**Hand-over note: folding 8-inch FPV quadcopter**

The customer is a consumer brand that has its products made under contract. It sells to FPV pilots and small field teams who walk to the launch point and carry a sensor or supplies. It wants 20,000 a year, delivered without batteries.

What they need:

- Payload 2 kg, slung under the craft on the user's own carrier.
- About 25 N of thrust a rotor at full throttle.
- Craft without battery and payload: 750 g at most.
- At least 5 minutes' hover with full payload on a six-cell lithium pack of 4,000 mAh (25.2 V full, 21 V empty, 600 g, up to 50 x 50 mm in section).
- For carrying, with propellers and video aerial off and soft leads tucked in, it must go into a sleeve 100 mm wide and 450 mm long. Pocket tools are fine.
- An analogue nose camera, adjustable from level to 50° up. No blade within 45° to either side of its line of sight.
- A broken arm must be replaceable without taking out the electronics.
- Flown in dry weather, from grass and gravel.

It must take the parts that pilots already own:

- Flight electronics and 2.5 W, 5.8 GHz video transmitter: M3 on a 30.5 mm square.
- Camera: 19 mm wide, M2 side screws.
- Motors: four M3 on a 19 mm circle.
- Propellers: 5 mm shaft, M5 thread.
- Battery plug XT60; video aerial SMA; control link 915 MHz with a T-shaped dipole.

The maker is a general contract manufacturer. It has moulding, machining, presswork, casting, printing and board assembly in house or at regular suppliers, who also offer forging, extrusion, rubber and coatings. It stocks the usual metals, plastics and laminates, but no carbon-fibre sheet.

## Design

Positions are in mm from the middle of the electronics stack: x to the right, y forward.

**1. What 2 kg asks of each rotor**

At the limits the craft takes off at 0.75 + 0.6 + 2.0 = 3.35 kg, or 33 N. Each rotor hovers at 8.2 N. Full throttle, 4 x 25 = 100 N, is three times the weight. The arms are sized for 25 N at the motor.

**2. Keeping the blades out of the picture**

Rotors 213 apart fore and aft leave 10 between the discs. A square layout of that pitch puts the front motors 106.5 from the centre line. Seen from the lens, the blades then start 37° off the line of sight, which fails the 45° target.

So the front arms point almost sideways, 10° ahead of square, and put their motors at x = 134.4, y = 58. The blades now start at 54°. The rear arms sweep back at 48°, to x = 122.5, y = -155. From pivot to motor the arms measure 103.5 and 134.5.

**3. Two screws to fold four arms**

Each arm turns on an M3 screw between two plates. A lock screw for each arm would mean four to remove. Instead, the roots of a pair reach the centre line and are half-lapped there, each tip 2.8 thick with 0.4 between them. One M3 screw passes through both. Open, both roots also lie against a 3 mm pin.

- Play: about 0.2 over the front root's 33 mm lever, under half a degree.
- Load: a rear arm levers on the plate's edge, 125 from the motor and 50 from the lock. The lock sees 25 x 125 / 50 = 62.5 N an arm, 125 N a pair. The payload, at 3 g, can add 60 N. On an M3's 5 mm² that is 37 MPa.

The front arms fold forward by 88°, where their motors nearly meet; the rear ones fold back by 47°.

**4. Stiff arms without carbon sheet**

Phenolic laminate is in stock, but at about 8 GPa a solid rear arm 13.5 x 6 would bend 25 x 125³ / (3 x 8,000 x 243) = 8 mm. The arms are 7075-T6 aluminium, 6 thick, between 2.5 mm plates of 6061-T6.

Solid aluminium is heavy, so the arms are pocketed from above to a 1 mm floor, with ribs between the pockets. At a rear arm's first shank pocket the moment is 25 x 112.5 = 2,810 N mm on 42 mm³, or 67 MPa; local peaks may reach 80. 7075-T6 yields at about 500; the anodised arm's fatigue life has still to be worked out and tested. Beyond the plates the arm bends at most 25 x 125³ / (3 x 72,000 x 144) = 1.6 mm. The top plate carries only the battery, so it can be laminate.

**5. Motors that drive the propeller directly**

The propeller is estimated to take 0.32 N m near 20,000 rpm for 22 to 25 N.

- Winding: 1,350 rpm a volt gives 7.07 mN m an ampere, so 45 A makes 0.32 N m and 28 A makes 0.2 N m lasting. A winding of 1,000 rpm a volt would reach only 21,000 rpm unloaded on an empty pack; at 20,000 rpm that leaves 1 V for all resistance at 34 A.
- Hover: 0.32 x 8.2 / 22 = 0.12 N m, inside the lasting 0.2.
- Rotor: fourteen magnets run 0.2 from a 28 x 8 stator, inside a steel ring with a 1.2 wall.
- Bearings: two shielded 5 x 11 x 5 ball bearings, 9 between centres. Four disc springs in series, squeezed from 2.2 to 1.3 in all, preload them with 58 N. A collar on the shaft takes the propeller nut's pull.

**6. Battery above, payload below**

The payload needs the underside, so the pack lies on two rubber pads on top, under two 260 mm straps. Round a 50 x 50 pack a strap still laps by about 50. The pads run from y = -109 to 57, so the pack can slide to balance the craft.

The user's carrier screws to four M3 press nuts in the bottom plate, 12 apart at y = -42 and 30 apart at y = -55. A makeshift fastening could drop the load, and a plate cut along the arms would end at y = -41 on the centre line, about 8 ahead of the rotors' middle. So the plate runs straight across behind the arms, at y = -60, and the nuts' middle lies under the rotors'.

- Flight: at 3 g the load pulls the nuts into the plate with 60 N.
- Landing: at 1 m/s, stopped within 5 mm, craft and pack come down with 1.35 x (100 + 10) = 149 N. Midway between the rear pivot screws that is 149 x 65 / 4 = 2,420 N mm on 24 mm³, or about 100 MPa; 6061-T6 yields at about 240.
- Carrier: its screws may reach 8 into the craft, and it has to leave the craft's own screw heads free.

The bay between deck and top plate is 25 high. The stack screws end 22.5 above the deck. The video transmitter has its own 30.5 square behind the stack.

**7. Nose and tail**

Two die-cast cheeks hold the camera by its side screws and reach past the level lens. Spring washers keep the friction that holds the angle. The camera tilts from 8° down, where its back meets the top plate, to 58° up, where the lens stands in a notch in that plate.

At the tail, one soft TPU moulding slides over the rear standoffs. It holds the SMA socket and carries the dipole behind the metal deck.

**8. Current and wires**

- The battery feeds a four-channel motor controller through 12 AWG leads. A 1,000 µF capacitor lies across its pads.
- Three 18 AWG wires to each motor run over the fold's pivot, so that folding bends them little, and then through a flat sleeve on the arm.
- The flight controller makes 5 V and 12 V. Its leads have keyed plugs.
- The camera's wires have a loop for the tilt.

**9. Processes at 20,000 craft a year**

- Bottom and deck plates: progressive die, then drilling, reaming or countersinking on a fixture.
- Arms: fine-blanked soft, then hardened to T6. A left blank is a right one turned over, so each pair needs one die. Pockets, holes and laps are milled.
- Top plate: routed from laminate.
- Motor bases, bell caps, magnet rings and crossbar: turned, with milling where needed. Shafts: cold headed, thread rolled, hardened and ground.
- Cheeks: die cast, with draft from the parting face; seats milled.
- Propellers, cheek blocks and tail mount: injection moulded. Pads: die cut. Wire sleeves: cut from PVC profile. Circuit boards: placed and reflowed.
- Bought: wound stators, magnets, bearings, standoffs, fasteners, camera, radio units and straps.

**Assembly**

1. Press the nuts and stop pins into the deck; fit standoffs, stack screws and spacers.
2. Press the carrier's four nuts into the bottom plate, and stand the pivot and lock screws in it. Thread on the right arms, then the left. Lower the deck and run the screws home.
3. Build and balance each rotor, close the motor with its lower bearing, and screw it to its arm.
4. Fit wire sleeves, motor controller, capacitor and flight controller.
5. Fit receiver, transmitter, tail mount and nose.
6. Close with top plate, pads and straps. Fit the propellers last.

**Changing an arm**

Take the motor off its four screws and peel off the wire sleeve; the wires stay soldered. Eight screws release the bottom plate, and the arm comes out downward. A left arm needs the right one of its pair out first. The pivot and motor screws need fresh thread locker.

**Check against the brief**

| Target | Verdict |
|---|---|
| 2 kg payload | Hover torque met on estimate, 0.12 of 0.2 N m; the carrier has four M3 fixing points; flight and landing to be tested |
| 25 N a rotor | Open: the estimate, 22 to 25 N, reaches it only at its upper end; a propeller or motor with more in hand has to be worked out, then tested |
| 750 g | Not shown: design figure 600 g, about 680 g with the aluminium frame added up, which leaves only 70 g; every piece has to be added up and a craft weighed |
| 5 min loaded hover | To be tested; 80% of 4 Ah at an estimated 30 A gives 6.4 min |
| Sleeve 100 x 450 | Met: about 85 x 396 |
| Camera level to 50° | Met: -8° to 58° |
| No blade within 45° | Met: nearest about 54° with the camera level |
| Arm change | Met, with the electronics left in place |
| Standard interfaces | Met: M3 on 30.5 mm squares, 19 mm camera with M2, four M3 on a 19 mm circle, 5 mm shaft with M5, XT60, SMA, 915 MHz T dipole |
| Dry weather, grass and gravel | To be tested; the windings lie open |
| 20,000 a year | Not shown: machine time, above all for milling 80,000 arms, has to be set against the maker's capacity |

**Trade-offs**

- The lock screws come right out for folding and can be lost, and their nylon locking patches wear with each use. This stays open: a captive screw with a lasting lock has to be designed.
- There is no payload hook and no landing gear. The craft rests on its screw heads, so the user's carrier has to serve as both. How its fixing points stand hard or tilted landings has to be tested.
- A slack rear strap lies only 2.5 from the blades. Both must be pulled tight before flight. A keeper to hold the slack clear has to be added; it isn't in the model yet.
- All four motors at lasting torque draw 65 A through a 60 A plug, and full throttle draws 140 A. That is for seconds only. The flight controller enforces it by bringing the current down to 60 A or less before the plug overheats; the lasting current and the time allowed have to be tested, and long climbs are slower. Pilots who fit their own flight electronics must set the same limit there.
- There is no switch or fuse; the plug isolates, but only by hand. Whether a short after a crash calls for a fuse is a question for the buyer.
- Thrust pulls on the preload springs. An O-ring's 20 mm of soft rubber would press with an estimated 0.65 N a mm, or 13 N, so at 25 N the upper bearing would lose its preload. The disc springs leave it 58 - 25 = 33 N, and 25 N when both bearings have their least width. Whether the bearings then stay seated has to be tested.

design.py (build123d, millimetres) builds the pieces and their assembly, and ends with product, the parts list, where each made piece names the folder of its shop programs. Its other words: bodies: what moves as one, the first standing still; joins: how the copies of a body hold; joints: a tree, each at 0 in the pose drawn; after: joints that move first; holds_by: the pair that keeps a setting, or hand, or load; lifted: off the floor for this move; stops: copies that meet at the end of a range; cables: drawn only; order: each copy with the way it comes from, and how far; show: about six seconds of the product at work; comes_out: pulls right out; in_place: wound, tied or threaded where it sits; yearly: how many are made in a year; spec: the ratings, loads, sizes and flows of such a product; drives: what moves each axis; tools: tool points with their payload; balances: it walks, flies, swims or balances. Part 1 of 3:

FILE: design.py
"""8-inch FPV quadcopter with folding arms. x to its right, y forward, z up; the origin lies under the board stack."""
import math
from functools import cache

from build123d import *


# The top plate carries only the battery, and is routed from black laminate
PLATE = 2.5
ARM = 6
BAY = 25
BUTTON_HEAD = 1.65
Z_BOTTOM = BUTTON_HEAD  # the craft rests on the heads of its screws
Z_ARM = Z_BOTTOM + PLATE
Z_DECK = Z_ARM + ARM
Z_BAY = Z_DECK + PLATE
Z_TOP = Z_BAY + BAY
Z_PAD = Z_TOP + PLATE
M3_CLEAR, M25_CLEAR, M2_CLEAR = 3.2, 2.7, 2.2
WINDOW_R = 0.8
WINDOW_X = 9
STACK = 30.5  # standard flight stack and transmitter pattern, M3
SPARE = 20  # standard 20 mm pattern, M2
VTX_Y = -77.2
POST = (15.4, 36.2)
TAIL_POST = (10.1, -121)
CHEEK_POST = (12.6, 74.2)
POST_D, POST_THREAD, POST_HOLE = 5, 6.5, 8
BREAK = 0.3
FRONT_LOCK_Y, REAR_LOCK_Y = 34, -29.5
KEY_HOLE, STACK_KEY_HOLE = 3, 5.6
PRESS_NUT_HOLE, PRESS_NUT_D, PRESS_NUT, PRESS_NUT_SHANK = 4.2, 5.56, 1.5, 1.5  # broaching nut KF2-M3, for aluminium and laminates
SINK_D = 6.8  # for ISO 10642 M3 under the standoffs and the stack, flush so that the roots swing past
STOP_PIN_D, STOP_PIN, STOP_PIN_SEAT = 3, 10, 2.98  # dowel ISO 2338, pressed into a reamed hole in the deck
STOP_PIN_SOCKET, STOP_PIN_DEPTH = 3.2, 1.6  # its blind hole, which locates the bottom plate
WAIST, WAIST_NOTCH = 20.5, 18.8
LOBE_HALF, LOBE_END = 7.1, 9.2

# ---- Arms, measured from the pivot
FRONT_PIVOT, FRONT_HEADING, FRONT_LENGTH = (32.5, 40), 10, 103.5
REAR_PIVOT, REAR_HEADING, REAR_LENGTH = (32.5, -55.3), -48, 134.5
FRONT_FOLD, REAR_FOLD = 93, 47  # each arm alone; folded together, propellers off, the front bells meet at 88
SHANK_HALF = 6.75
MOTOR_PCD = 19  # four M3 on the motor foot's standard circle
PAD_RELIEF = 8
MOTOR_PAD = [(-17, 6, 10), (-9, 12.4, 7), (1.5, 11, 12), (8, 12.5, 4), (16.5, 7.8, 15), (32, 3.4, 4)]
GUARD_WINDOW = [(11.5, -5, 2), (22.7, 0, 2), (11.5, 5, 2)]
# The roots of a pair are half-lapped on the centre line. Open, both lie against a stop pin, and the lock screw passes through both
TIP_HALF, TIP_R, LAP, LAP_SHOULDER = 4.5, 3.5, 2.8, 5
FRONT_TAPER = (3, 14)  # where the front root leaves the pin and where it has the shank's width
# Pockets under the wires, between the plates and under the motor bring an arm near the weight of a carbon one
# At 25 N a rear arm bends 1.4 and sees 80 MPa; with its motor it rings at 70 Hz, as a carbon one does at 80
ARM_POCKET, ARM_FLOOR, ARM_POCKET_R, ARM_RIB, PAD_POCKET_D = 7.5, 1, 2.7, 2.5, 13
PIVOT_LAND, PAD_LAND = 5.5, 13  # solid beside the pivot, and ahead of the motor's axis
FRONT_POCKETS, REAR_POCKETS = (-24, 10, 3), (-32, 22, 4)  # the root pocket's end, the first pocket along the shank, and how many the shank has
SLEEVE = (64, 9.4, 3.4)
SLEEVE_WALL, SLEEVE_R = 0.5, 1.5
FRONT_SLEEVE_AT, REAR_SLEEVE_AT = 15, 40.5
SHRINK_AT, SHRINK_LENGTH = -23.5, 6

# ---- Motor 2808, 1350 rpm a volt
FOOT_D, FOOT, FOOT_LOBE, FOOT_HUB_D = 25, 4, 6.2, 15
BEARING_BORE, BEARING_D, BEARING_WIDTH = 5, 11, 5  # 685ZZ
BEARING_Z = (2.5, 11.5)
SHOULDER_D, BEARING_PRESS = 9.5, 0.01  # an N7 seat; the preload keeps each ring on the shoulder
GLUE_GAP = 0.04
STATOR_D, STATOR_BORE, STATOR_HIGH, STATOR_Z, TEETH = 28, 13, 8, 7, 12
YOKE_D, TOOTH, SHOE, SHOE_AT = 16.4, 2.4, 5.2, 12.7
SEAT_D = 14.4  # the stator stands on this step
TUBE_TOP = BEARING_Z[1] + BEARING_WIDTH
END_TURNS = 1.8
AIR_GAP, MAGNET, MAGNET_ANGLE, POLES = 0.2, 1.3, 20, 14
BELL_D = 33.4  # leaves 1.2 of iron behind the magnets
RING_BORE = STATOR_D + 2 * (AIR_GAP + MAGNET)
RING_Z, CAP_Z, RIM_Z, CROWN_Z, PROP_Z = 6.5, 18.5, 20.3, 21.3, 22.8
RIM_CHAMFER = 1.5
SPIGOT_Z, SPIGOT_BORE = STATOR_Z + STATOR_HIGH, 29
COMB, COMB_PLAY = 2, 0.2  # the spigot's teeth between the magnets: their height, and degrees free on each side of a magnet
HUB_D = 13
CAP_WINDOWS, CAP_WINDOW_RADII, CAP_WINDOW_R, SPOKE = 3, (7.2, 14.3), 2.4, 5
SHAFT_D, SHAFT_PRESS, COLLAR_D = 5, 0.03, 6.6
# Disc springs, turned over by turns, preload the bearings through a shim: 58 N with bearings of full width, and 50 with both at their least, 4.88
SPRINGS, SPRING, SPRING_HIGH, SPRING_SEAT = 4, (10, 5.2, 0.25), 0.325, 0.2  # DIN 2093 C; each is 0.55 high when free
SHIM = (7, 5.1, 0.3)  # touches the bearing's inner ring only
SHAFT_Z, SHAFT_TOP, SHAFT_THREAD = BEARING_Z[0] - SHIM[2] - SPRINGS * SPRING_HIGH, 38.3, 9  # standard 5 mm propeller shaft with M5
SHAFT_PITCH, SHAFT_BLANK_D, SHAFT_CONE = 0.8, 4.48, 0.6  # the thread is rolled on a blank, which shows for one pitch under it
END_SCREW_D, END_THREAD, END_HOLE, CENTRE_D = 2.5, 5.5, 7, 1.8
END_WASHER_D, END_WASHER = 8, 0.8

# ---- Propeller 8 x 4.6, three blades
BLADES, PROP_HUB_D, PROP_HUB, PROP_BORE, DRAFT = 3, 14.4, 8, 5.1, 1
POCKET_R, POCKET_WIDE, POCKET_DEEP, POCKET_ANGLE = 4.8, 1.8, 5, 60
CAMBER, EDGE = 0.035, 0.55
# radius, leading edge, trailing edge, height of the chord's middle, blade angle, thickness. The root swells into the hub
BLADE = [(3.5, 6.1, -6.1, 3.7, 8, 6.8), (7.5, 5.5, -5.3, 3.9, 17, 4.8), (12, 5.8, -5.1, 4, 23, 3.6), (20, 7.6, -6.8, 4, 24, 2.9),
         (30, 8.5, -7.8, 4.1, 22.5, 2.4), (40, 8.8, -7.4, 4.3, 21, 2.1), (50, 8.8, -6.4, 4.5, 19.5, 1.9), (60, 8.6, -5.5, 4.8, 17, 1.7),
         (70, 7.8, -4.7, 5.1, 15, 1.5), (80, 6.6, -4.2, 5.4, 13, 1.3), (89, 5.2, -4, 5.7, 12, 1.2), (95, 3.9, -3.9, 5.9, 11, 1.1),
         (99, 2.2, -3.8, 5.9, 10.5, 1), (101.4, -1, -3.7, 5.7, 10, 0.9)]
BLADE_HEADINGS = (10.5, 59.5, 42, 84.8)

# ---- Nose
CAMERA_WIDE = 19  # standard micro camera, an M2 brass insert in each side
CHEEK_X, CHEEK, CHEEK_WEB = CAMERA_WIDE / 2, 6, 3
CAMERA_AT, CAMERA_SPARE_AT = (71.5, 27), (68.3, 28)
SPRING_WASHER = (4.4, 2.1, 0.5)
CAMERA_TILT, TILT_RANGE = 5, (-8, 58)
CAMERA_BACK, CAMERA_FRONT, LENS_D, LENS_END = 9, 3, 14, 13.5
BAR_AT, BAR_D, BAR_THREAD, BAR_HOLE = (83, 16), 4.5, 5.5, 7
CHEEK_FOOT, CHEEK_THREAD = 3, 4.4
CHEEK_DRAFT, CHEEK_CORE_DRAFT, CHEEK_STOCK, CHEEK_SEAT_Y = 2, 4, 0.5, 79.6  # die cast; the foot and the top seat are milled square
Z_SOLE, Z_CROWN = Z_BAY - CHEEK_STOCK, Z_TOP + CHEEK_STOCK
CHEEK_OUTLINE = [(70, Z_SOLE, 0.8), (86.8, Z_SOLE, 3.2), (86.8, 17.5, 3), (89, 20.5, 6), (91.2, 27, 8), (89, 33.5, 8), (83.5, Z_PAD, 2),
                 (78.8, Z_PAD, 0.8), (78.8, Z_CROWN, 0.8), (69.5, Z_CROWN, 1), (69.5, 32.3, 2), (64.5, 29.5, 2.5), (67.5, 24, 4), (73, 22, 5),
                 (77.8, 19.3, 1.2), (77.8, Z_BAY + CHEEK_FOOT + 0.2, 1.2), (70, Z_BAY + CHEEK_FOOT + 0.2, 0.8)]
CHEEK_WINDOW = [(77.6, 34, 2.5), (85, 33.2, 3.5), (87.3, 25.5, 5), (82.5, 20, 2), (76, 25, 4)]
CHEEK_RECESS = [(58, 42), (67, 42), (71.3, 31, 1.6), (77, 31, 2), (80, 35.8, 3), (97, 35.8), (97, 19.6), (80.3, 19.6, 2), (76, 17.5, 2), (58, 17.5)]
BLOCK_SPAN = (70, 79.6)

# ---- Stack and rear bay
SPACER, DAMPER, DAMPER_D, DAMPER_HOLE, BOARD = 6, 7, 6, 4.2, 1.6
Z_STACK = Z_BAY + SPACER
Z_ESC = Z_STACK + (DAMPER - BOARD) / 2
Z_FC = Z_ESC + DAMPER
ESC_HALF = 19
ESC_OUTLINE = [(0, 22.5), (11.8, 22.5, 1.5), (11.8, ESC_HALF, 1), (ESC_HALF, ESC_HALF, 3.7), (ESC_HALF, -ESC_HALF, 3.7), (10.5, -ESC_HALF, 1), (10.5, -28, 1.5), (0, -28)]
PHASE_PAD_X, PHASE_PAD_Y = 17, (10, 6, 2)
BATTERY_PAD = (5, -24.7)
PLUS = 1  # the side of the plus pad, and of the XT60's plus pin: its square side. Minus lies at the cut corners
FC_HALF, FC_R = 18.8, 3.5
SOCKET_LONG, SOCKET_HIGH, SOCKET_MOUTH, PLUG_BACK, PLUG_GRIP = 4.3, 2.9, (3.1, 1.9), 1.8, 0.03  # JST SH: keyed, 1 mm pitch, 1 A a contact
# Each lead's nets and colours from pin 1 on
HARNESS = [("VBAT", "red"), ("VBAT", "red"), ("GND", "black"), ("GND", "black"), ("CURRENT", "yellow"), (None, None),
           ("THROTTLE1", "green"), ("THROTTLE2", "blue"), ("THROTTLE3", "orange"), ("THROTTLE4", "white")]
CAMERA_LEAD = [("GND", "black"), ("+5V", "red"), ("CAMERA", "yellow")]
RECEIVER_LEAD = [("GND", "black"), ("LINK_OUT", "white"), ("LINK_IN", "yellow"), ("+5V", "red")]
TRANSMITTER_LEAD = [("+12V", "red"), ("+12V", "red"), ("GND", "black"), ("GND", "black"), ("VIDEO", "yellow"), ("CONTROL", "white")]
# A socket: x, y, how far its mouth is turned from forward, and whether it hangs under the board
ESC_SOCKET, FC_SOCKET = (0, 19.6, 0, False), (0, 16, 0, False)
CAMERA_SOCKET, RECEIVER_SOCKET, TRANSMITTER_SOCKET = (8.9, 16, 0, True), (10.9, 4.7, -90, True), (4, -16, 180, False)
FC_PAD_X, FC_PAD_PITCH = 17.3, 2  # the row of spare solder pads
CAPACITOR_D, CAPACITOR_LENGTH, CAPACITOR_Y = 10, 23, -33.5
VTX_SIDE, VTX_BOARD, VTX_SINK = 37, 1.2, (24, 36, 8)
VTX_NOTCH_D = 9  # in the heat sinks' corners, for a nut driver of 8
COAX_AT, VTX_PLUG_AT = (3.5, 3.2), (6.5, 4)
SIGNAL_PLUG, SIGNAL_PITCH = (6.75, 3.2), 1.25  # Molex 51021, four ways
PLUG_DEPTH, PLUG_PROUD, CAMERA_PLUG_AT = 2.5, 1.5, (-3, -CAMERA_BACK, -4)
RECEIVER, RECEIVER_Y = (10, 17, 3.5), -107.5
PLUG_AT, PLUG_HEADING, PLUG_ROLL = (-45.5, -68.5, 18.3), 204, 15
PLUG_PIN_Y = 3.6

# ---- Top plate and pads
PAD, PAD_PITCH, PAD_HALF = 2, 80.3, 12.3
TRUSS_Y = -50  # middle of the rear pad's cross

# ---- Tail
SLEEVE_D, SLEEVE_BORE, SLEEVE_LEAD, SLEEVE_DRAFT = 7.8, 5.05, 0.5, 0.6
HOOD_R, HOOD_Y, HOOD_FRONT, HOOD_EDGE, HOOD_DRAFT = 8.6, -129.6, -121.6, 3.2, 1.5
HOOD_TOP, HOOD_KNEE, HOOD_KNEE_R = 37.4, 4.9, 4  # the roof slopes from this height to this far above the socket
HOOD_OPENINGS = [(-127.8, 2.8), (-117.6, 14)]  # y and diameter: a hole in the roof, and the hollow in its front edge
HOOD_RIM = [(-141, 24.2), (-127.2, 21.1)]
STRUT, STRUT_EDGE, STRUT_END = 4.4, 1.4, (16.5, -147.2)
BRACE_FROM, BRACE_TO, BRACE_WIDE, BRACE_ARCH = (4, -132.3, 27.4), (15.4, -144.6, 18.2), 3.6, (4.2, 9.2)  # its ridge; where its underside leaves the rim and lands
SMA_AT, SMA_RISE, SMA_WALL, SMA_HOLE = (0, -134, 29.5), 31, 2.5, 6.5  # SMA socket, 1/4-36
STALK = [(1, -171.5, 52.5), (3.5, -188, 67), (6.5, -200.5, 84.5), (9.5, -210, 102), (14, -222.3, 128.3)]
SMA_THREAD, SMA_PITCH, SMA_NUT = 6.35, 0.706, 2
RING_X, RING_Y, RING_D, RING_WIDE = 16.6, -149.5, 7.6, 4.6
RING_HEIGHT = Z_BAY + RING_D / 2
DIPOLE_D, RING_BORE_D, RING_MOUTH, RING_EDGE = 3.8, 3.6, 5.2, 0.6  # the soft rings squeeze the dipole's hub, so that it can't turn
STRAP_WIDE, STRAP, BUCKLE_WIRE, BUCKLE_SPAN = 16, 1.4, 1.6, 9
STRAP_LONG = 260  # round plate, pad and a pack of 48 x 48 it laps by 62, round one of 63 x 42 by 41
STRAP_RIB = (8, 0.3)  # the rubber strip along the webbing

SIDES = (1, -1)
LOW = (Align.CENTER, Align.CENTER, Align.MIN)
HIGH = (Align.CENTER, Align.CENTER, Align.MAX)


# ---- Sketch helpers
def outline(corners):
    """A face from its corners, each (x, y) or (x, y, radius)."""
    spots, bends = [Vector(c[0], c[1]) for c in corners], []
    for k, corner in enumerate(corners):
        here, radius = spots[k], corner[2] if len(corner) > 2 else 0
        back, on = (spots[k - 1] - here).normalized(), (spots[(k + 1) % len(spots)] - here).normalized()
        half = math.radians(back.get_angle(on)) / 2
        if radius:
            run = radius / math.tan(half)
            bends.append((here + back * run, here + (back + on).normalized() * (radius / math.sin(half) - radius), here + on * run))
        else:
            bends.append((here,))
    edges = []
    for bend, following in zip(bends, bends[1:] + bends[:1]):
        if len(bend) == 3:
            edges.append(Edge.make_three_point_arc(*bend))
        edges.append(Edge.make_line(bend[-1], following[0]))
    face = Face(Wire(edges))
    return face if face.normal_at().Z > 0 else -face


def inset(corners, by):
    """The corners of an outline whose edges lie this far further in."""
    spots = [Vector(c[0], c[1]) for c in corners]
    sense, moved = math.copysign(1, sum(a.cross(b).Z for a, b in zip(spots, spots[1:] + spots[:1]))), []
    for k, (_, _, *radius) in enumerate(corners):
        back, on = (spots[k] - spots[k - 1]).normalized(), (spots[(k + 1) % len(spots)] - spots[k]).normalized()
        at = spots[k] + Vector(0, 0, sense).cross(back + on) * (by / (1 + back.dot(on)))
        moved.append((at.X, at.Y, *(r - by * sense * math.copysign(1, back.cross(on).Z) for r in radius)))
    return moved


def drafted(corners, plane, high, angle):
    """A prism on a plane whose walls lean in by the angle."""
    top = inset(corners, abs(high) * math.tan(math.radians(angle)))
    return Solid.make_loft([(plane.offset(z) * outline(c)).outer_wire() for z, c in ((0, corners), (high, top))], ruled=True)


def left(corners):
    return [(-c[0], *c[1:]) for c in corners]


def whole(half):
    """A symmetric outline from its right half; a plain point on the centre line drops out."""
    half = [c for c in half if c[0] or len(c) > 2]
    return half + [c for c in left(half)[::-1] if c[0]]


def pair(x, y):
    return [(x, y), (-x, y)]


def square(side, y=0):
    return pair(side / 2, y + side / 2) + pair(side / 2, y - side / 2)


def along(pivot, heading, u, v=0):
    """The point u along an arm and v to its left."""
    c, s = math.cos(math.radians(heading)), math.sin(math.radians(heading))
    return pivot[0] + u * c - v * s, pivot[1] + u * s + v * c


def at_x(a, b, x):
    return x, a[1] + (b[1] - a[1]) * (x - a[0]) / (b[0] - a[0])


def at_y(a, b, y):
    return a[0] + (b[0] - a[0]) * (y - a[1]) / (b[1] - a[1]), y


def lobe_edge(pivot, heading, side):
    return [along(pivot, heading, u, side * LOBE_HALF) for u in (0, LOBE_END)]


def kite(tip, way):
    """A window on the centre line that widens from its tip."""
    return [[(0, tip, WINDOW_R), (4.9, tip + 7.6 * way, WINDOW_R), (0, tip + 8.7 * way, 3), (-4.9, tip + 7.6 * way, WINDOW_R)]]


def wedges(tip, way):
    """Two windows beside the centre line, from a point at tip to their wide end."""
    one = [(WINDOW_X, tip, WINDOW_R), (WINDOW_X, tip + 11.5 * way, WINDOW_R), (2.9, tip + 9.7 * way, WINDOW_R)]
    return [one, left(one)]


def cross(y):
    """Four windows that leave a diagonal cross."""
    side = [(WINDOW_X, y - 7.5, WINDOW_R), (WINDOW_X, y + 7.5, WINDOW_R), (4.2, y, WINDOW_R)]
    return [side, left(side), *kite(y + 2.2, 1), *kite(y - 2.2, -1)]


def truss(y):
    """The windows of one battery pad, and of the top plate under it."""
    return cross(y) + wedges(y + 25.6, -1) + wedges(y - 25.2, 1) + kite(y - 36.5, 1) + wedges(y - 32, -1) + kite(y - 55.2, 1)


# ---- Plates
FRONT_EDGE, FRONT_BACK_EDGE = (lobe_edge(FRONT_PIVOT, FRONT_HEADING, side) for side in SIDES)
REAR_EDGE, REAR_BACK_EDGE = (lobe_edge(REAR_PIVOT, REAR_HEADING, side) for side in SIDES)
FLANK = [(*FRONT_EDGE[1], 4), (*FRONT_BACK_EDGE[1], 4), (*at_x(*FRONT_BACK_EDGE, WAIST), 15),
         (WAIST, 9, 1.5), (WAIST_NOTCH, 7.3, 1.6), (WAIST_NOTCH, -6.3, 1.6), (WAIST, -8, 1.5),
         (*at_x(*REAR_EDGE, WAIST), 10), (*REAR_EDGE[1], 5), (*REAR_BACK_EDGE[1], 5)]
PIVOTS = pair(*FRONT_PIVOT) + pair(*REAR_PIVOT)[::-1]
LOCKS = [(0, FRONT_LOCK_Y), (0, REAR_LOCK_Y)]
STOP_PINS = [(0, y + math.copysign(TIP_HALF + STOP_PIN_D / 2, y)) for _, y in LOCKS]
POSTS = pair(*POST) + pair(POST[0], -POST[1])
SUNK = POSTS + square(STACK)
CARRIER_NUTS = pair(6, -42) + pair(15, -55)  # for the user's carrier: behind the arms' roots, with their middle under the rotors'
BOTTOM_HOLES = {M3_CLEAR: PIVOTS + LOCKS + pair(*CHEEK_POST), KEY_HOLE: POSTS, STACK_KEY_HOLE: square(STACK), 1.6: [(0, 46), (0, 64)],
                PRESS_NUT_HOLE: CARRIER_NUTS}
DECK_HOLES = {M3_CLEAR: POSTS + pair(*TAIL_POST) + square(STACK) + square(STACK, VTX_Y), PRESS_NUT_HOLE: PIVOTS + LOCKS,
              2: square(SPARE, VTX_Y) + pair(15, VTX_Y + 23.8) + pair(15, VTX_Y - 23.8)}
TOP_HOLES = {M3_CLEAR: POSTS + pair(*TAIL_POST) + pair(*CHEEK_POST)}


def drill(holes):
    for d, places in holes.items():
        with Locations(*places):
            Hole(d / 2)


BOTTOM_NOSE = [(0, 77.7), (8.3, 77.7, 1.6), (10, 80, 1), (15.8, 80, 1.5), (15.8, 67.5, 5), (13.8, 64.3, 5), (13.8, 54, 5), (*at_x(*FRONT_EDGE, 19.3), 5)]
BOTTOM_OUTLINE = whole(BOTTOM_NOSE + FLANK + [(*at_y(*REAR_BACK_EDGE, -60), 5)])  # straight across, behind the carrier's nuts
BOTTOM_WINDOWS = cross(0) + wedges(25.6, -1) + wedges(73.5, -1)
NOSE_HOLE_Y, NOSE_HOLE_D, NOSE_SLOT_R, NOSE_SLOT, NOSE_SLOT_ANGLE = 55, 9.2, 8.2, 2.1, 23
DECK_FRONT = (*at_y(*FRONT_EDGE, STOP_PINS[0][1] + 4.5), 30)  # straight across, ahead of the stop pin
DECK_TAIL = [(29, -64.3, 6), (17.5, -72.5, 13), (17.5, -86.5, 5), (19.7, -90.5, 5), (19.7, -99, 12), (13, -124.6, 2.8), (7, -124.6, 2.4), (6.4, -120.5, 1.6), (0, -120.5)]
DECK_OUTLINE = whole([DECK_FRONT] + FLANK[:-1] + [(*along(REAR_PIVOT, REAR_HEADING, LOBE_END, -4.5), 3)] + DECK_TAIL)
GUSSET = [(19.5, -53, 1.5), (28.8, -62, 1.5), (19.5, -67.5, 1.5)]
DECK_WINDOWS = cross(0) + wedges(25.6, -1) + cross(VTX_Y) + wedges(VTX_Y + 25.2, -1) + wedges(VTX_Y - 25.2, 1) + kite(VTX_Y + 20.6, 1) + [GUSSET, left(GUSSET)]
DECK_SLOTS, DECK_SLOT = pair(6, -109.5), (11.5, 2)


def nose_slots():
    with BuildSketch() as slots:
        with Locations((0, NOSE_HOLE_Y)), PolarLocations(0, 2):
            SlotArc(Edge.make_circle(NOSE_SLOT_R, start_angle=-NOSE_SLOT_ANGLE, end_angle=NOSE_SLOT_ANGLE), NOSE_SLOT)
    return slots.faces()


def make_bottom_plate():
    slots = nose_slots()
    with BuildPart() as plate:
        with BuildSketch():
            add(outline(BOTTOM_OUTLINE))
            add([outline(w) for w in BOTTOM_WINDOWS] + slots, mode=Mode.SUBTRACT)
        extrude(amount=PLATE)
        drill({**BOTTOM_HOLES, NOSE_HOLE_D: [(0, NOSE_HOLE_Y)]})
        with Locations(*[(*at, PLATE) for at in STOP_PINS]):
            Hole(STOP_PIN_SOCKET / 2, STOP_PIN_DEPTH)
    return plate.part


def make_deck_plate():
    """Carries the press nuts, the stack and the rear bay; its face z = 0 lies on the arms."""
    with BuildPart() as plate:
        with BuildSketch():
            add(outline(DECK_OUTLINE))
            add([outline(w) for w in DECK_WINDOWS], mode=Mode.SUBTRACT)
            with Locations(*DECK_SLOTS):
                SlotOverall(*DECK_SLOT, rotation=90, mode=Mode.SUBTRACT)
        extrude(amount=PLATE)
        drill({**DECK_HOLES, STOP_PIN_SEAT: STOP_PINS})
        with Locations(*SUNK):
            Cone(SINK_D / 2, M3_CLEAR / 2, (SINK_D - M3_CLEAR) / 2, align=LOW, mode=Mode.SUBTRACT)
    return plate.part


def make_top_plate():
    def ear(y):
        return [(16, y + 7, 3), (19.3, y + 3, 3), (19.3, y - 3, 3), (16, y - 7, 3)]

    nose = [(0, 66.6, 11), (8.8, 72, 2), (8.8, 78, 1.5), (15.9, 78, 1.5), (15.9, 67.5, 4), (14, 63.5, 4), (14, 51, 4), (16, 47.5, 4)]
    tail = [(16, -94, 4), (14, -97.5, 4), (14, -125.4, 2.5), (5.8, -125.4, 2.5), (5.8, -116, 5.5), (0, -116)]
    fin = [(WINDOW_X, -101.5, WINDOW_R), (WINDOW_X, -116.5, WINDOW_R), (4.2, -109, WINDOW_R)]
    with BuildPart() as plate:
        with BuildSketch():
            add(outline(whole(nose + ear(POST[1]) + ear(-POST[1]) + tail)))
            add([outline(w) for w in truss(TRUSS_Y) + truss(TRUSS_Y + PAD_PITCH) + [fin, left(fin)]], mode=Mode.SUBTRACT)
        extrude(amount=PLATE)
        drill(TOP_HOLES)
    return plate.part


PAD_OUTLINE = whole([(0, 19, 2), (6.8, 26.3, 2.5), (PAD_HALF, 26.3, 3), (PAD_HALF, -44, 5), (0, -62.6, 4)])


def make_battery_pad():
    with BuildPart() as pad:
        with BuildSketch():
            add(outline(PAD_OUTLINE))
            add([outline(w) for w in truss(0)], mode=Mode.SUBTRACT)
        extrude(amount=PAD)
    return pad.part


# ---- Arms
MOTOR_HOLES = [along((0, 0), 45 + 90 * k, MOTOR_PCD / 2) for k in range(4)]


def on_arm(pivot, heading, corners):
    """Corners in the craft's x and y, as the open right arm has them."""
    return [(*along((0, 0), -heading, x - pivot[0], y - pivot[1]), *radius) for x, y, *radius in corners]


def shank_edge(pivot, heading, side):
    return [along(pivot, heading, u, side * SHANK_HALF) for u in (0, LOBE_END)]


def arm_plan(side, pivot, heading, length, lock_y, shoulder, pockets):
    """The outline, holes, lap and pockets of a right (1) or left (-1) arm. The pivot is the origin, and the motor lies along x."""
    hand = lambda corners: [(u, side * v, *radius) for u, v, *radius in corners]
    root = shoulder + [(-TIP_HALF, lock_y + TIP_HALF, TIP_R), (-TIP_HALF, lock_y - TIP_HALF, TIP_R), (*at_y(*shank_edge(pivot, heading, -1), lock_y - TIP_HALF), 3)]
    pad = [(length + u, -v, r) for u, v, r in MOTOR_PAD]
    post, half = (POST[0], math.copysign(POST[1], pivot[1])), SHANK_HALF + 3
    root_end, first, count = pockets
    pitch = (length - PAD_LAND + ARM_RIB - first) / count
    spans = [(root_end, -PIVOT_LAND)] + [(first + k * pitch, first + (k + 1) * pitch - ARM_RIB) for k in range(count)]
    return {"side": side, "motor": (length, 0),
            "outline": hand(on_arm(pivot, heading, root) + [(LOBE_END, -SHANK_HALF)] + pad + [(u, -v, r) for u, v, r in pad[::-1]] + [(LOBE_END, SHANK_HALF)]),
            "window": [(length + u, v, r) for u, v, r in GUARD_WINDOW],
            "holes": {M3_CLEAR: [(0, 0), *hand(on_arm(pivot, heading, [(0, lock_y)]))] + [(length + x, y) for x, y in MOTOR_HOLES],
                      KEY_HOLE: hand(on_arm(pivot, heading, [post]))},  # a hexagon key reaches the standoff's screw through it
            "lap": hand(on_arm(pivot, heading, [(x, lock_y + y) for x, y in ((LAP_SHOULDER, -half), (LAP_SHOULDER, half), (-half, half), (-half, -half))])),
            "pockets": [[(u, v * ARM_POCKET / 2, ARM_POCKET_R) for u, v in ((a, -1), (b, -1), (b, 1), (a, 1))] for a, b in spans]}


def front_plan(side):
    shoulder = [(*at_x(*shank_edge(FRONT_PIVOT, FRONT_HEADING, 1), FRONT_TAPER[1]), 8), (FRONT_TAPER[0], FRONT_LOCK_Y + TIP_HALF, 5)]
    return arm_plan(side, FRONT_PIVOT, FRONT_HEADING, FRONT_LENGTH, FRONT_LOCK_Y, shoulder, FRONT_POCKETS)


def rear_plan(side):
    shoulder = [(*at_y(*shank_edge(REAR_PIVOT, REAR_HEADING, 1), REAR_LOCK_Y + TIP_HALF), 8)]
    return arm_plan(side, REAR_PIVOT, REAR_HEADING, REAR_LENGTH, REAR_LOCK_Y, shoulder, REAR_POCKETS)


def arm(plan):
    """A left arm is a right one's blank turned over. The right tip is halved from above and the left one from below, so that they lap."""
    with BuildPart() as part:
        with BuildSketch():
            add(outline(plan["outline"]))
            add(outline(plan["window"]), mode=Mode.SUBTRACT)
        extrude(amount=ARM)
        with BuildSketch(Plane.XY.offset(LAP if plan["side"] > 0 else 0)):
            add(outline(plan["lap"]))
        extrude(amount=ARM - LAP, mode=Mode.SUBTRACT)
        with BuildSketch(Plane.XY.offset(ARM_FLOOR)):
            add([outline(pocket) for pocket in plan["pockets"]])
            with Locations(plan["motor"]):
                Circle(PAD_POCKET_D / 2)
        extrude(amount=ARM, mode=Mode.SUBTRACT)
        drill({**plan["holes"], PAD_RELIEF: [plan["motor"]]})
    return part.part


def make_right_front_arm():
    return arm(front_plan(1))


def make_left_front_arm():
    return arm(front_plan(-1))


def make_left_rear_arm():
    return arm(rear_plan(-1))


def make_right_rear_arm():
    return arm(rear_plan(1))


def make_stop_pin():
    with BuildPart() as pin:
        Cylinder(STOP_PIN_D / 2, STOP_PIN, align=LOW)
        chamfer(pin.edges().filter_by(GeomType.CIRCLE), BREAK)
    return pin.part


def flat_tube(length):
    with BuildPart() as tube:
        with BuildSketch(Plane.YZ):
            with Locations((0, SLEEVE[2] / 2)):
                RectangleRounded(*SLEEVE[1:], SLEEVE_R)
                RectangleRounded(SLEEVE[1] - 2 * SLEEVE_WALL, SLEEVE[2] - 2 * SLEEVE_WALL, SLEEVE_R - SLEEVE_WALL, mode=Mode.SUBTRACT)
        extrude(amount=length)
    return tube.part


def make_wire_sleeve():
    return flat_tube(SLEEVE[0])


def make_lead_shrink():
    return flat_tube(SHRINK_LENGTH)


# ---- Turned pieces
def blind(d, thread, depth, pitch):
    """The profile of a tapped blind hole from its mouth to the drill's point, as (radius, depth)."""
    core = (d - pitch) / 2
    return [(d / 2, 0), (d / 2, thread), (core, thread), (core, depth), (0, depth + 0.6 * core)]


def pillar(d, length, hole):
    r = d / 2
    with BuildPart() as part:
        with BuildSketch(Plane.XZ):
            add(outline(hole[::-1] + [(r - BREAK, 0), (r, BREAK), (r, length - BREAK), (r - BREAK, length)] + [(x, length - z) for x, z in hole]))
        revolve(axis=Axis.Z)
    return part.part


def make_standoff():
    return pillar(POST_D, BAY, blind(3, POST_THREAD, POST_HOLE, 0.5))


def make_crossbar():
    return pillar(BAR_D, CAMERA_WIDE, blind(2.5, BAR_THREAD, BAR_HOLE, 0.45))


# ---- Motor
def make_motor_base():
    """A four-legged foot and the tube that holds both bearings and carries the stator."""
    tube, bore, low, high = (STATOR_BORE - GLUE_GAP) / 2, (BEARING_D - BEARING_PRESS) / 2, BEARING_Z[0] + BEARING_WIDTH, BEARING_Z[1]
    with BuildPart() as base:
        with BuildSketch(Plane.XZ):
            add(outline([(bore + BREAK, 0), (FOOT_D / 2, 0), (FOOT_D / 2, FOOT), (SEAT_D / 2, FOOT), (SEAT_D / 2, STATOR_Z), (tube, STATOR_Z),
                         (tube, TUBE_TOP - BREAK), (tube - BREAK, TUBE_TOP), (bore + BREAK, TUBE_TOP), (bore, TUBE_TOP - BREAK), (bore, high),
                         (SHOULDER_D / 2, high), (SHOULDER_D / 2, low), (bore, low), (bore, BREAK)]))
        revolve(axis=Axis.Z)
        with BuildSketch():
            with PolarLocations(0, 4):
                add(outline(foot_gap()))
        extrude(amount=FOOT, mode=Mode.SUBTRACT)
        drill({3: MOTOR_HOLES})
    return base.part


def foot_gap():
    """The room between two legs; the leads leave through one."""
    crotch, reach = FOOT_HUB_D / 2, FOOT_D / 2 + 4
    half = crotch - FOOT_LOBE / math.sqrt(2)
    return [(crotch, half, 2.2), (crotch, -half, 2.2), (reach, -half - reach + crotch), (reach, half + reach - crotch)]


def make_stator_core():
    with BuildPart() as core:
        with BuildSketch():
            Circle(YOKE_D / 2)
            with PolarLocations(0, TEETH):
                Polygon((7, -TOOTH / 2), (SHOE_AT, -TOOTH / 2), (SHOE_AT, -SHOE / 2), (15, -SHOE / 2), (15, SHOE / 2), (SHOE_AT, SHOE / 2),
                        (SHOE_AT, TOOTH / 2), (7, TOOTH / 2), align=None)
            Circle(STATOR_D / 2, mode=Mode.INTERSECT)
            Circle(STATOR_BORE / 2, mode=Mode.SUBTRACT)
        extrude(amount=STATOR_HIGH)
    return core.part


def make_winding():
    """Twelve coils, each fuller toward its tooth's shoe, and the ring of wires that links them."""
    with BuildPart() as coil:
        for k, ends in enumerate((0.7, 1, 0.85, 0.6)):
            radius = 8.4 + 1.05 * k
            wide = 2 * radius * math.tan(math.pi / TEETH) - 0.3
            with BuildSketch(Plane.YZ.offset(radius)):
                with Locations((0, STATOR_HIGH / 2)):
                    RectangleRounded(wide, STATOR_HIGH + 2 * END_TURNS * ends, 1.6)
                    Rectangle(TOOTH, STATOR_HIGH, mode=Mode.SUBTRACT)
            extrude(amount=1.05)
    with BuildPart() as winding:
        with PolarLocations(0, TEETH):
            add(coil.part)
        with BuildSketch(Plane.XY.offset(-0.3)):
            Circle(8.9)
            Circle(7.7, mode=Mode.SUBTRACT)
        extrude(amount=-1.3)
    return winding.part


def make_magnet():
    inner = STATOR_D / 2 + AIR_GAP
    with BuildPart() as magnet:
        with BuildSketch(Plane.XZ):
            with Locations((inner, 0)):
                Rectangle(MAGNET - GLUE_GAP / 2, STATOR_HIGH, align=Align.MIN)
        revolve(axis=Axis.Z, revolution_arc=MAGNET_ANGLE)
    return magnet.part


def make_magnet_ring():
    bore, r = RING_BORE / 2, BELL_D / 2
    with BuildPart() as ring:
        with BuildSketch(Plane.XZ):
            add(outline([(bore + BREAK, RING_Z), (r - BREAK, RING_Z), (r, RING_Z + BREAK), (r, CAP_Z - BREAK), (r - BREAK, CAP_Z), (bore + BREAK, CAP_Z),
                         (bore, CAP_Z - BREAK), (bore, RING_Z + BREAK)]))
        revolve(axis=Axis.Z)
    return ring.part


def cap_window():
    """One of the kidney windows between the spokes, about the x axis."""
    inner, outer = CAP_WINDOW_RADII
    with BuildSketch() as windows:
        Circle(outer)
        Circle(inner, mode=Mode.SUBTRACT)
        with PolarLocations(outer, CAP_WINDOWS, 180 / CAP_WINDOWS):
            Rectangle(2 * outer, SPOKE, mode=Mode.SUBTRACT)
        fillet(windows.vertices(), CAP_WINDOW_R)
    return windows.faces().sort_by(Axis.X)[-1]


def magnet_seat():
    """The gap between two teeth of the spigot, run out on both sides."""
    inner, outer = SPIGOT_BORE / 2 - 3, BELL_D / 2 + 2
    return [along((0, 0), angle, r) for angle, r in ((-COMB_PLAY, inner), (-COMB_PLAY, outer), (MAGNET_ANGLE + COMB_PLAY, outer), (MAGNET_ANGLE + COMB_PLAY, inner))]


def make_bell_cap():
    """The propeller's seat. Its spigot centres the magnet ring; the gaps in the spigot's end set the magnets' pitch and height."""
    bore, r, spigot, end, window = SHAFT_D / 2, BELL_D / 2, (RING_BORE - GLUE_GAP) / 2, SPIGOT_Z - COMB, cap_window()
    with BuildPart() as cap:
        with BuildSketch(Plane.XZ):
            add(outline([(bore + BREAK, CAP_Z), (SPIGOT_BORE / 2, CAP_Z), (SPIGOT_BORE / 2, end),
                         (spigot - BREAK, end), (spigot, end + BREAK), (spigot, CAP_Z), (r, CAP_Z), (r, RIM_Z - RIM_CHAMFER),
                         (r - RIM_CHAMFER, RIM_Z), (HUB_D / 2, CROWN_Z), (HUB_D / 2, PROP_Z), (bore, PROP_Z), (bore, CAP_Z + BREAK)]))
        revolve(axis=Axis.Z)
        with BuildSketch(Plane.XY.offset(end)):
            with PolarLocations(0, POLES):
                add(outline(magnet_seat()))
        extrude(amount=COMB, mode=Mode.SUBTRACT)
        with BuildSketch(Plane.XY.offset(CAP_Z)):
            with PolarLocations(0, CAP_WINDOWS):
                add(window)
        extrude(amount=PROP_Z - CAP_Z, mode=Mode.SUBTRACT)
    return cap.part


def make_motor_shaft():
    """The collar stands on the upper bearing and takes the nut's pull; the end screw, through washer, springs and shim, takes the thrust."""
    r, seat = SHAFT_D / 2, (SHAFT_D + SHAFT_PRESS) / 2
    hole = [(x, SHAFT_Z + z) for x, z in blind(END_SCREW_D, END_THREAD, END_HOLE, 0.45)]
    blank, run_out = SHAFT_BLANK_D / 2, SHAFT_TOP - SHAFT_THREAD
    neck = [(r, run_out - SHAFT_PITCH - SHAFT_CONE), (blank, run_out - SHAFT_PITCH), (blank, run_out), (r, run_out)]
    with BuildPart() as shaft:
        with BuildSketch(Plane.XZ):
            add(outline(hole[::-1] + [(r - BREAK, SHAFT_Z), (r, SHAFT_Z + BREAK), (r, TUBE_TOP), (COLLAR_D / 2, TUBE_TOP, BREAK), (COLLAR_D / 2, CAP_Z, BREAK), (seat, CAP_Z),
                                      (seat, PROP_Z - 0.6), (r, PROP_Z - BREAK), *neck, (r, SHAFT_TOP - 0.5), (r - 0.5, SHAFT_TOP), (CENTRE_D / 2, SHAFT_TOP),
                                      (0, SHAFT_TOP - CENTRE_D / 2 * math.sqrt(3))]))
        revolve(axis=Axis.Z)
    return shaft.part


def ring(outside, bore, high):
    with BuildPart() as part:
        with BuildSketch():
            Circle(outside / 2)
            Circle(bore / 2, mode=Mode.SUBTRACT)
        extrude(amount=high)
    return part.part


def make_disc_spring():
    """As squeezed in the motor, with narrow seats where its edges bear."""
    outer, inner, thick = SPRING[0] / 2, SPRING[1] / 2, SPRING[2]
    with BuildPart() as part:
        with BuildSketch(Plane.XZ):
            add(outline([(inner, 0), (inner + SPRING_SEAT, 0), (outer, SPRING_HIGH - thick), (outer, SPRING_HIGH), (outer - SPRING_SEAT, SPRING_HIGH), (inner, thick)]))
        revolve(axis=Axis.Z)
    return part.part


def make_bearing_inner():
    return ring(6.9, BEARING_BORE, BEARING_WIDTH)


def make_bearing_outer():
    with BuildPart() as outer:
        add(ring(BEARING_D, 7.3, BEARING_WIDTH))
        chamfer(outer.edges().filter_by(GeomType.CIRCLE).group_by(SortBy.RADIUS)[-1], BREAK)
    return outer.part


# ---- Propellers
CHORD_SHARES = (0, 0.04, 0.14, 0.3, 0.5, 0.75, 1)
FULLNESS = (0, 0.42, 0.82, 1, 0.85, 0.48, 0)


def camber_line(row, hand):
    """The middle of a blade's section, from the leading edge to the trailing edge."""
    radius, lead, trail, z, angle, _ = row
    chord = lead - trail
    return [Vector(radius, hand * (lead - s * chord), z + chord * ((0.5 - s) * math.tan(math.radians(angle)) + CAMBER * (4 * s * (1 - s) - 0.5)))
            for s in CHORD_SHARES]


def blade_section(row, hand):
    upper, lower = ([p + Vector(0, 0, side * (EDGE + (row[5] - EDGE) * f) / 2) for p, f in zip(camber_line(row, hand), FULLNESS)] for side in SIDES)
    back, face = (Edge.make_spline(points, parameters=list(CHORD_SHARES)) for points in (upper, lower))
    return Wire([back, Edge.make_line(upper[-1], lower[-1]), face, Edge.make_line(lower[0], upper[0])])


@cache
def propeller(hand):
    """hand 1 turns anticlockwise seen from above, -1 clockwise."""
    r, slope = PROP_HUB_D / 2, math.tan(math.radians(DRAFT))
    blade = Solid.make_loft([blade_section(row, hand) for row in BLADE])
    with BuildPart() as prop:
        with BuildSketch(Plane.XZ):
            add(outline([(PROP_BORE / 2, 0), (r - slope * PROP_HUB / 2, 0), (r, PROP_HUB / 2), (r - slope * PROP_HUB / 2, PROP_HUB, 0.6), (PROP_BORE / 2, PROP_HUB)]))
        revolve(axis=Axis.Z)
        with PolarLocations(0, BLADES):
            add(blade)
        with BuildSketch():
            with PolarLocations(0, BLADES, 60):
                SlotArc(Edge.make_circle(POCKET_R, start_angle=-POCKET_ANGLE / 2, end_angle=POCKET_ANGLE / 2), POCKET_WIDE)
        extrude(amount=POCKET_DEEP, taper=DRAFT, mode=Mode.SUBTRACT)
    return prop.part


def make_propeller_ccw():
    return propeller(1)


def make_propeller_cw():
    return propeller(-1)


# ---- Nose
def cheek_casting(side):
    """In the craft's own y and z; x = 0 is the face toward the camera, and the die's parting."""
    with BuildPart() as part:
        add(drafted(CHEEK_OUTLINE, Plane.YZ, side * CHEEK, CHEEK_DRAFT))
        add(drafted(CHEEK_WINDOW, Plane.YZ, side * CHEEK, -CHEEK_CORE_DRAFT), mode=Mode.SUBTRACT)
        add(drafted(CHEEK_RECESS, Plane.YZ.offset(side * CHEEK_WEB), side * CHEEK, -CHEEK_CORE_DRAFT), mode=Mode.SUBTRACT)
    return part.part


def cheek(side):
    x = side * (CHEEK_POST[0] - CHEEK_X)
    with BuildPart() as part:
        add(cheek_casting(side))
        with BuildSketch(Plane.YZ):
            with Locations((CHEEK_SEAT_Y, Z_TOP)):
                Rectangle(BAY, BAY, align=(Align.MAX, Align.MIN))
            with Locations((CHEEK_SEAT_Y, Z_BAY)):
                Rectangle(BAY, BAY, align=(Align.CENTER, Align.MAX))
            with Locations(CAMERA_AT, CAMERA_SPARE_AT):
                Circle(M2_CLEAR / 2)
            with Locations(BAR_AT):
                Circle(M25_CLEAR / 2)
        extrude(amount=side * CHEEK, mode=Mode.SUBTRACT)
        with Locations((x, CHEEK_POST[1], Z_BAY)):
            Cylinder(1.5, CHEEK_FOOT + 0.5, align=LOW, mode=Mode.SUBTRACT)
        with BuildSketch(Plane.XZ.shift_origin((0, 0, Z_TOP)).offset(-CHEEK_POST[1])):
            with Locations((x, 0)):
                add(outline([(0, 0)] + [(r, -z) for r, z in blind(3, CHEEK_THREAD, CHEEK_THREAD + 0.8, 0.5)]))
        revolve(axis=Axis((x, CHEEK_POST[1], 0), (0, 0, 1)), mode=Mode.SUBTRACT)
    return part.part


def make_right_cheek():
    return cheek(1)


def make_left_cheek():
    return cheek(-1)


def make_cheek_block():
    """Raises a cheek to the deck's level."""
    half, high, (back, front) = CHEEK_POST[0] - CHEEK_X, Z_BAY - Z_ARM, (y - CHEEK_POST[1] for y in BLOCK_SPAN)
    with BuildPart() as block:
        add(drafted(whole([(half, back, 0.8), (half, front, 0.8)]), Plane.XY, high, DRAFT))
        Cone(M3_CLEAR / 2 + high * math.tan(math.radians(DRAFT)), M3_CLEAR / 2, high, align=LOW, mode=Mode.SUBTRACT)
    return block.part


def make_camera():
    """Looks along y from its tilt axis."""
    with BuildPart() as camera:
        with Locations((0, (CAMERA_FRONT - CAMERA_BACK) / 2)):
            Box(CAMERA_WIDE, CAMERA_FRONT + CAMERA_BACK, CAMERA_WIDE)
        fillet(camera.edges().filter_by(Axis.Y), 1.5)
        with BuildSketch():
            add(outline([(0, CAMERA_FRONT), (6, CAMERA_FRONT), (6, 6), (LENS_D / 2, 6), (LENS_D / 2, LENS_END, 0.6), (5.5, LENS_END), (5.5, LENS_END - 1), (0, LENS_END - 1)]))
        revolve(axis=Axis.Y)
        with Locations(*[Location((side * CAMERA_WIDE / 2, 0, 0), (0, 90 * side, 0)) for side in SIDES]):
            Cylinder(1, 4, align=HIGH, mode=Mode.SUBTRACT)
        with Locations(CAMERA_PLUG_AT):
            Box(SIGNAL_PLUG[0], 2 * PLUG_DEPTH, SIGNAL_PLUG[1], mode=Mode.SUBTRACT)
    return camera.part


def make_lens_glass():
    with BuildPart() as glass:
        with BuildSketch():
            with BuildLine():
                Polyline((0, 1.2), (0, 0), (5.4, 0), (5.4, 0.3))
                RadiusArc((5.4, 0.3), (0, 1.2), -17)
            make_face()
        revolve(axis=Axis.Y)
    return glass.part

def make_signal_plug():
    """Goes in along y; y = 0 is its socket's mouth."""
    with BuildPart() as plug:
        with Locations((0, PLUG_DEPTH)):
            Box(SIGNAL_PLUG[0] + PLUG_GRIP, PLUG_DEPTH + PLUG_PROUD, SIGNAL_PLUG[1], align=(Align.CENTER, Align.MAX, Align.CENTER))
    return plug.part


# ---- Boards and what stands on them
def board(corners):
    with BuildPart() as part:
        with BuildSketch():
            add(outline(corners))
        extrude(amount=BOARD)
        drill({DAMPER_HOLE: square(STACK)})
    return part.part


FC_OUTLINE = [(FC_HALF, FC_HALF, FC_R), (FC_HALF, -FC_HALF, FC_R)]


def make_motor_controller():
    return board(whole(ESC_OUTLINE))


def make_flight_controller():
    return board(whole(FC_OUTLINE))


def make_damper():
    r, neck, low, high = DAMPER_D / 2, DAMPER_HOLE / 2, (DAMPER - BOARD) / 2, (DAMPER + BOARD) / 2
    with BuildPart() as damper:
        with BuildSketch(Plane.XZ):
            add(outline([(1.5, 0), (r, 0, 0.5), (r, low), (neck, low), (neck, high), (r, high), (r, DAMPER, 0.5), (1.5, DAMPER)]))
        revolve(axis=Axis.Z)
    return damper.part


def make_spacer():
    with BuildPart() as spacer:
        with BuildSketch():
            RegularPolygon(2.6, 6, major_radius=False)
            Circle(1.5, mode=Mode.SUBTRACT)
        extrude(amount=SPACER)
    return spacer.part


def jst_socket(lead):
    """JST SH for a lead. Its mouth faces +y."""
    with BuildPart() as part:
        Box(len(lead) + 2, SOCKET_LONG, SOCKET_HIGH, align=LOW)
        with Locations((0, (SOCKET_LONG - SOCKET_MOUTH[0]) / 2, (SOCKET_HIGH - SOCKET_MOUTH[1]) / 2)):
            Box(len(lead) + 0.6, *SOCKET_MOUTH, align=LOW, mode=Mode.SUBTRACT)
    return part.part


def jst_plug(lead):
    """In the place of its socket."""
    with BuildPart() as part:
        with Locations((0, (SOCKET_LONG - SOCKET_MOUTH[0]) / 2, (SOCKET_HIGH - SOCKET_MOUTH[1]) / 2)):
            Box(len(lead) + 0.6 + PLUG_GRIP, *SOCKET_MOUTH, align=LOW)
        with Locations((0, (SOCKET_LONG + PLUG_BACK) / 2, 0.2)):
            Box(len(lead) + 1, PLUG_BACK, 2.6, align=LOW)
    return part.part


def make_harness_socket():
    return jst_socket(HARNESS)


def make_harness_plug():
    return jst_plug(HARNESS)


def make_camera_socket():
    return jst_socket(CAMERA_LEAD)


def make_camera_plug():
    return jst_plug(CAMERA_LEAD)


def make_receiver_socket():
    return jst_socket(RECEIVER_LEAD)


def make_receiver_plug():
    return jst_plug(RECEIVER_LEAD)


def make_transmitter_socket():
    return jst_socket(TRANSMITTER_LEAD)


def make_transmitter_plug():
    return jst_plug(TRANSMITTER_LEAD)


def make_capacitor():
    """Lies along -y from its leads' end."""
    r = CAPACITOR_D / 2
    with BuildPart() as can:
        with BuildSketch():
            add(outline([(0, 0), (r, 0, 0.6), (r, -1.6), (r - 0.4, -2.3), (r, -3), (r, -CAPACITOR_LENGTH, 0.6), (0, -CAPACITOR_LENGTH)]))
        revolve(axis=Axis.Y)
    return can.part


def make_transmitter():
    """A board between two finned heat sinks."""
    wide, long, high = VTX_SINK
    with BuildPart() as unit:
        with BuildSketch(Plane.XY.offset(-4)):
            Rectangle(wide, long)
            with Locations(*square(STACK)):
                Circle(VTX_NOTCH_D / 2, mode=Mode.SUBTRACT)
        extrude(amount=high + VTX_BOARD + 4)
        with BuildSketch():
            RectangleRounded(VTX_SIDE, VTX_SIDE, 3)
        extrude(amount=VTX_BOARD)
        with BuildSketch(Plane.XY.offset(VTX_BOARD + high)):
            with GridLocations(3.2, 0, 7, 1):
                Rectangle(1.8, long)
            with GridLocations(0, 5.2, 1, 6):
                Rectangle(wide, 1.2)
        extrude(amount=-3.5, mode=Mode.SUBTRACT)
        with BuildSketch(Plane.XY.offset(-4)):
            with GridLocations(3.2, 0, 7, 1):
                Rectangle(1.8, long)
        extrude(amount=1.5, mode=Mode.SUBTRACT)
        with Locations((VTX_PLUG_AT[0], long / 2, VTX_PLUG_AT[1])):
            Box(len(TRANSMITTER_LEAD) + 0.6, 2 * SOCKET_MOUTH[0], SOCKET_MOUTH[1], mode=Mode.SUBTRACT)
        with Locations(Location((COAX_AT[0], -long / 2, COAX_AT[1]), (90, 0, 0))):
            Cylinder(1.2, 2 * PLUG_DEPTH, mode=Mode.SUBTRACT)
        drill({M3_CLEAR: square(STACK)})
    return unit.part


def make_coax_plug():
    """MMCX, straight, along -y."""
    with BuildPart() as plug:
        with BuildSketch():
            add(outline([(0, PLUG_DEPTH), (1.2, PLUG_DEPTH), (1.2, 0), (1.8, 0), (1.8, -9), (2.2, -9), (2.2, -11.5), (1.6, -11.5), (1.6, -17), (0, -17)]))
        revolve(axis=Axis.Y)
    return plug.part


def make_receiver():
    with BuildPart() as unit:
        Box(*RECEIVER, align=LOW)
        fillet(unit.edges().filter_by(Axis.Y), 1.2)
    return unit.part


def xt60_section(less=0):
    half, high = 7.8 - less, 4.1 - less
    return outline([(half, -high, 0.6), (half, high, 0.6), (2.6 - half, high), (-half, 1.6 - less / 2), (-half, less / 2 - 1.6), (2.6 - half, -high)])


def make_battery_plug():
    """XT60, male, along x from the leads' end of its sheath; the cut corners at -y key it and mark minus."""
    with BuildPart() as body:
        with BuildSketch(Plane.YZ.offset(11)):
            add(xt60_section())
        extrude(amount=14)
        with BuildSketch(Plane.YZ.offset(11)):
            add(xt60_section(-0.3))
        extrude(amount=1.2)
        with Locations(*[(14.8, 1, side * 4.1) for side in SIDES]):
            Box(3.2, 10.5, 0.6, mode=Mode.SUBTRACT)
        with BuildSketch(Plane.YZ.offset(25)):
            add(xt60_section(0.8))
        extrude(amount=-8, mode=Mode.SUBTRACT)
    return body.part


def make_plug_pin():
    with BuildPart() as pin:
        with BuildSketch(Plane.YZ.offset(17)):
            Circle(1.75)
        extrude(amount=7)
    return pin.part


def make_plug_sheath():
    with BuildPart() as sheath:
        for x, less in ((0, 0.9), (11, 0)):
            with BuildSketch(Plane.YZ.offset(x)):
                add(xt60_section(less))
        loft()
        with Locations(*[(x, 0, side * 4.1) for x in (3, 5.5, 8) for side in SIDES]):
            Box(1, 8, 1.8, mode=Mode.SUBTRACT)
    return sheath.part


# ---- Tail
SMA = Plane(SMA_AT, (1, 0, 0), (0, -math.cos(math.radians(SMA_RISE)), math.sin(math.radians(SMA_RISE))))


TAIL_PARTING = Plane.XY.offset(RING_HEIGHT)
STRUT_HEADING = math.degrees(math.atan2(STRUT_END[1] - TAIL_POST[1], STRUT_END[0] - TAIL_POST[0]))
BRACE_WAY = Vector(BRACE_TO[0] - BRACE_FROM[0], BRACE_TO[1] - BRACE_FROM[1]).normalized()
SHUT_OFF = 3  # degrees, where the mould's halves meet


def rail(start, end, section):
    """An upright section, from its right half, drawn out between two points."""
    way = Vector(end) - Vector(start)
    level = Vector(way.X, way.Y).normalized()
    return Solid.extrude(Plane(start, Vector(0, 0, 1).cross(level), level) * outline(whole(section)), way)


def across_tail(corners):
    """A side view, drawn out across the mount."""
    return Solid.extrude(Plane.YZ.offset(-2 * RING_X) * outline(corners), (4 * RING_X, 0, 0))


def hood(inside):
    """The bridge between the sleeves, round at the back, with a roof that slopes to the socket's face; or the room in it."""
    wall = SMA_WALL * inside
    r, top = HOOD_R - wall, HOOD_TOP - wall
    knee, chin = (tuple(SMA.offset(-wall).from_local_coords((0, v)))[1:] for v in (HOOD_KNEE, -20))
    brow = HOOD_FRONT - (top - RING_HEIGHT) * math.tan(math.radians(SHUT_OFF)), top
    with BuildPart() as body:
        add(drafted(whole([(r, HOOD_FRONT + 1), (r, HOOD_Y - r, r - 0.5)]), TAIL_PARTING, BAY, HOOD_DRAFT))
        add(across_tail([brow, knee if inside else (*knee, HOOD_KNEE_R), chin, at_y(brow, (HOOD_FRONT, RING_HEIGHT), chin[1])]), mode=Mode.INTERSECT)
        if not inside:
            rim = body.edges().filter_by(lambda e: abs(e.center().X) > 2 and e.center().Y < brow[0] - 0.5 and e.bounding_box().min.Z > RING_HEIGHT + 1)
            fillet(rim, HOOD_EDGE)
    return body.part


def arch():
    """The room under the hood's rim and the braces, between the struts."""
    edge = [along(TAIL_POST, STRUT_HEADING, u, -STRUT / 2 - 0.1) for u in (0, 1)]
    (back, _), (front, _) = HOOD_RIM
    start, end = (Vector(BRACE_FROM[:2]) + BRACE_WAY * s for s in BRACE_ARCH)
    rise = at_x(*HOOD_RIM, start.Y)[1] - RING_HEIGHT
    with BuildPart() as room:
        add(drafted(whole([at_y(*edge, front + 2), at_y(*edge, back)]), TAIL_PARTING, BAY / 2, SHUT_OFF))
        add(across_tail([(back, RING_HEIGHT), *HOOD_RIM, (front + 1, RING_HEIGHT)]), mode=Mode.INTERSECT)
        for side in SIDES:
            split(bisect_by=Plane((side * end.X, end.Y, RING_HEIGHT), z_dir=(side * BRACE_WAY.X * rise, BRACE_WAY.Y * rise, (end - start).length)), keep=Keep.BOTTOM)
    return room.part


def ring_bore(beyond=0):
    """Along x through the right ring, with a wide mouth outside."""
    r, outer = RING_BORE_D / 2, RING_X + RING_WIDE / 2
    section = [(RING_X - RING_WIDE / 2, 0), (RING_X - RING_WIDE / 2, r), (outer - 1.4, r + 0.05), (outer - 0.8, RING_MOUTH / 2 - 0.1), (outer + beyond, RING_MOUTH / 2 + beyond / 8), (outer + beyond, 0)]
    return Pos(0, RING_Y, RING_HEIGHT) * Solid.revolve(outline(section), 360, Axis.X)
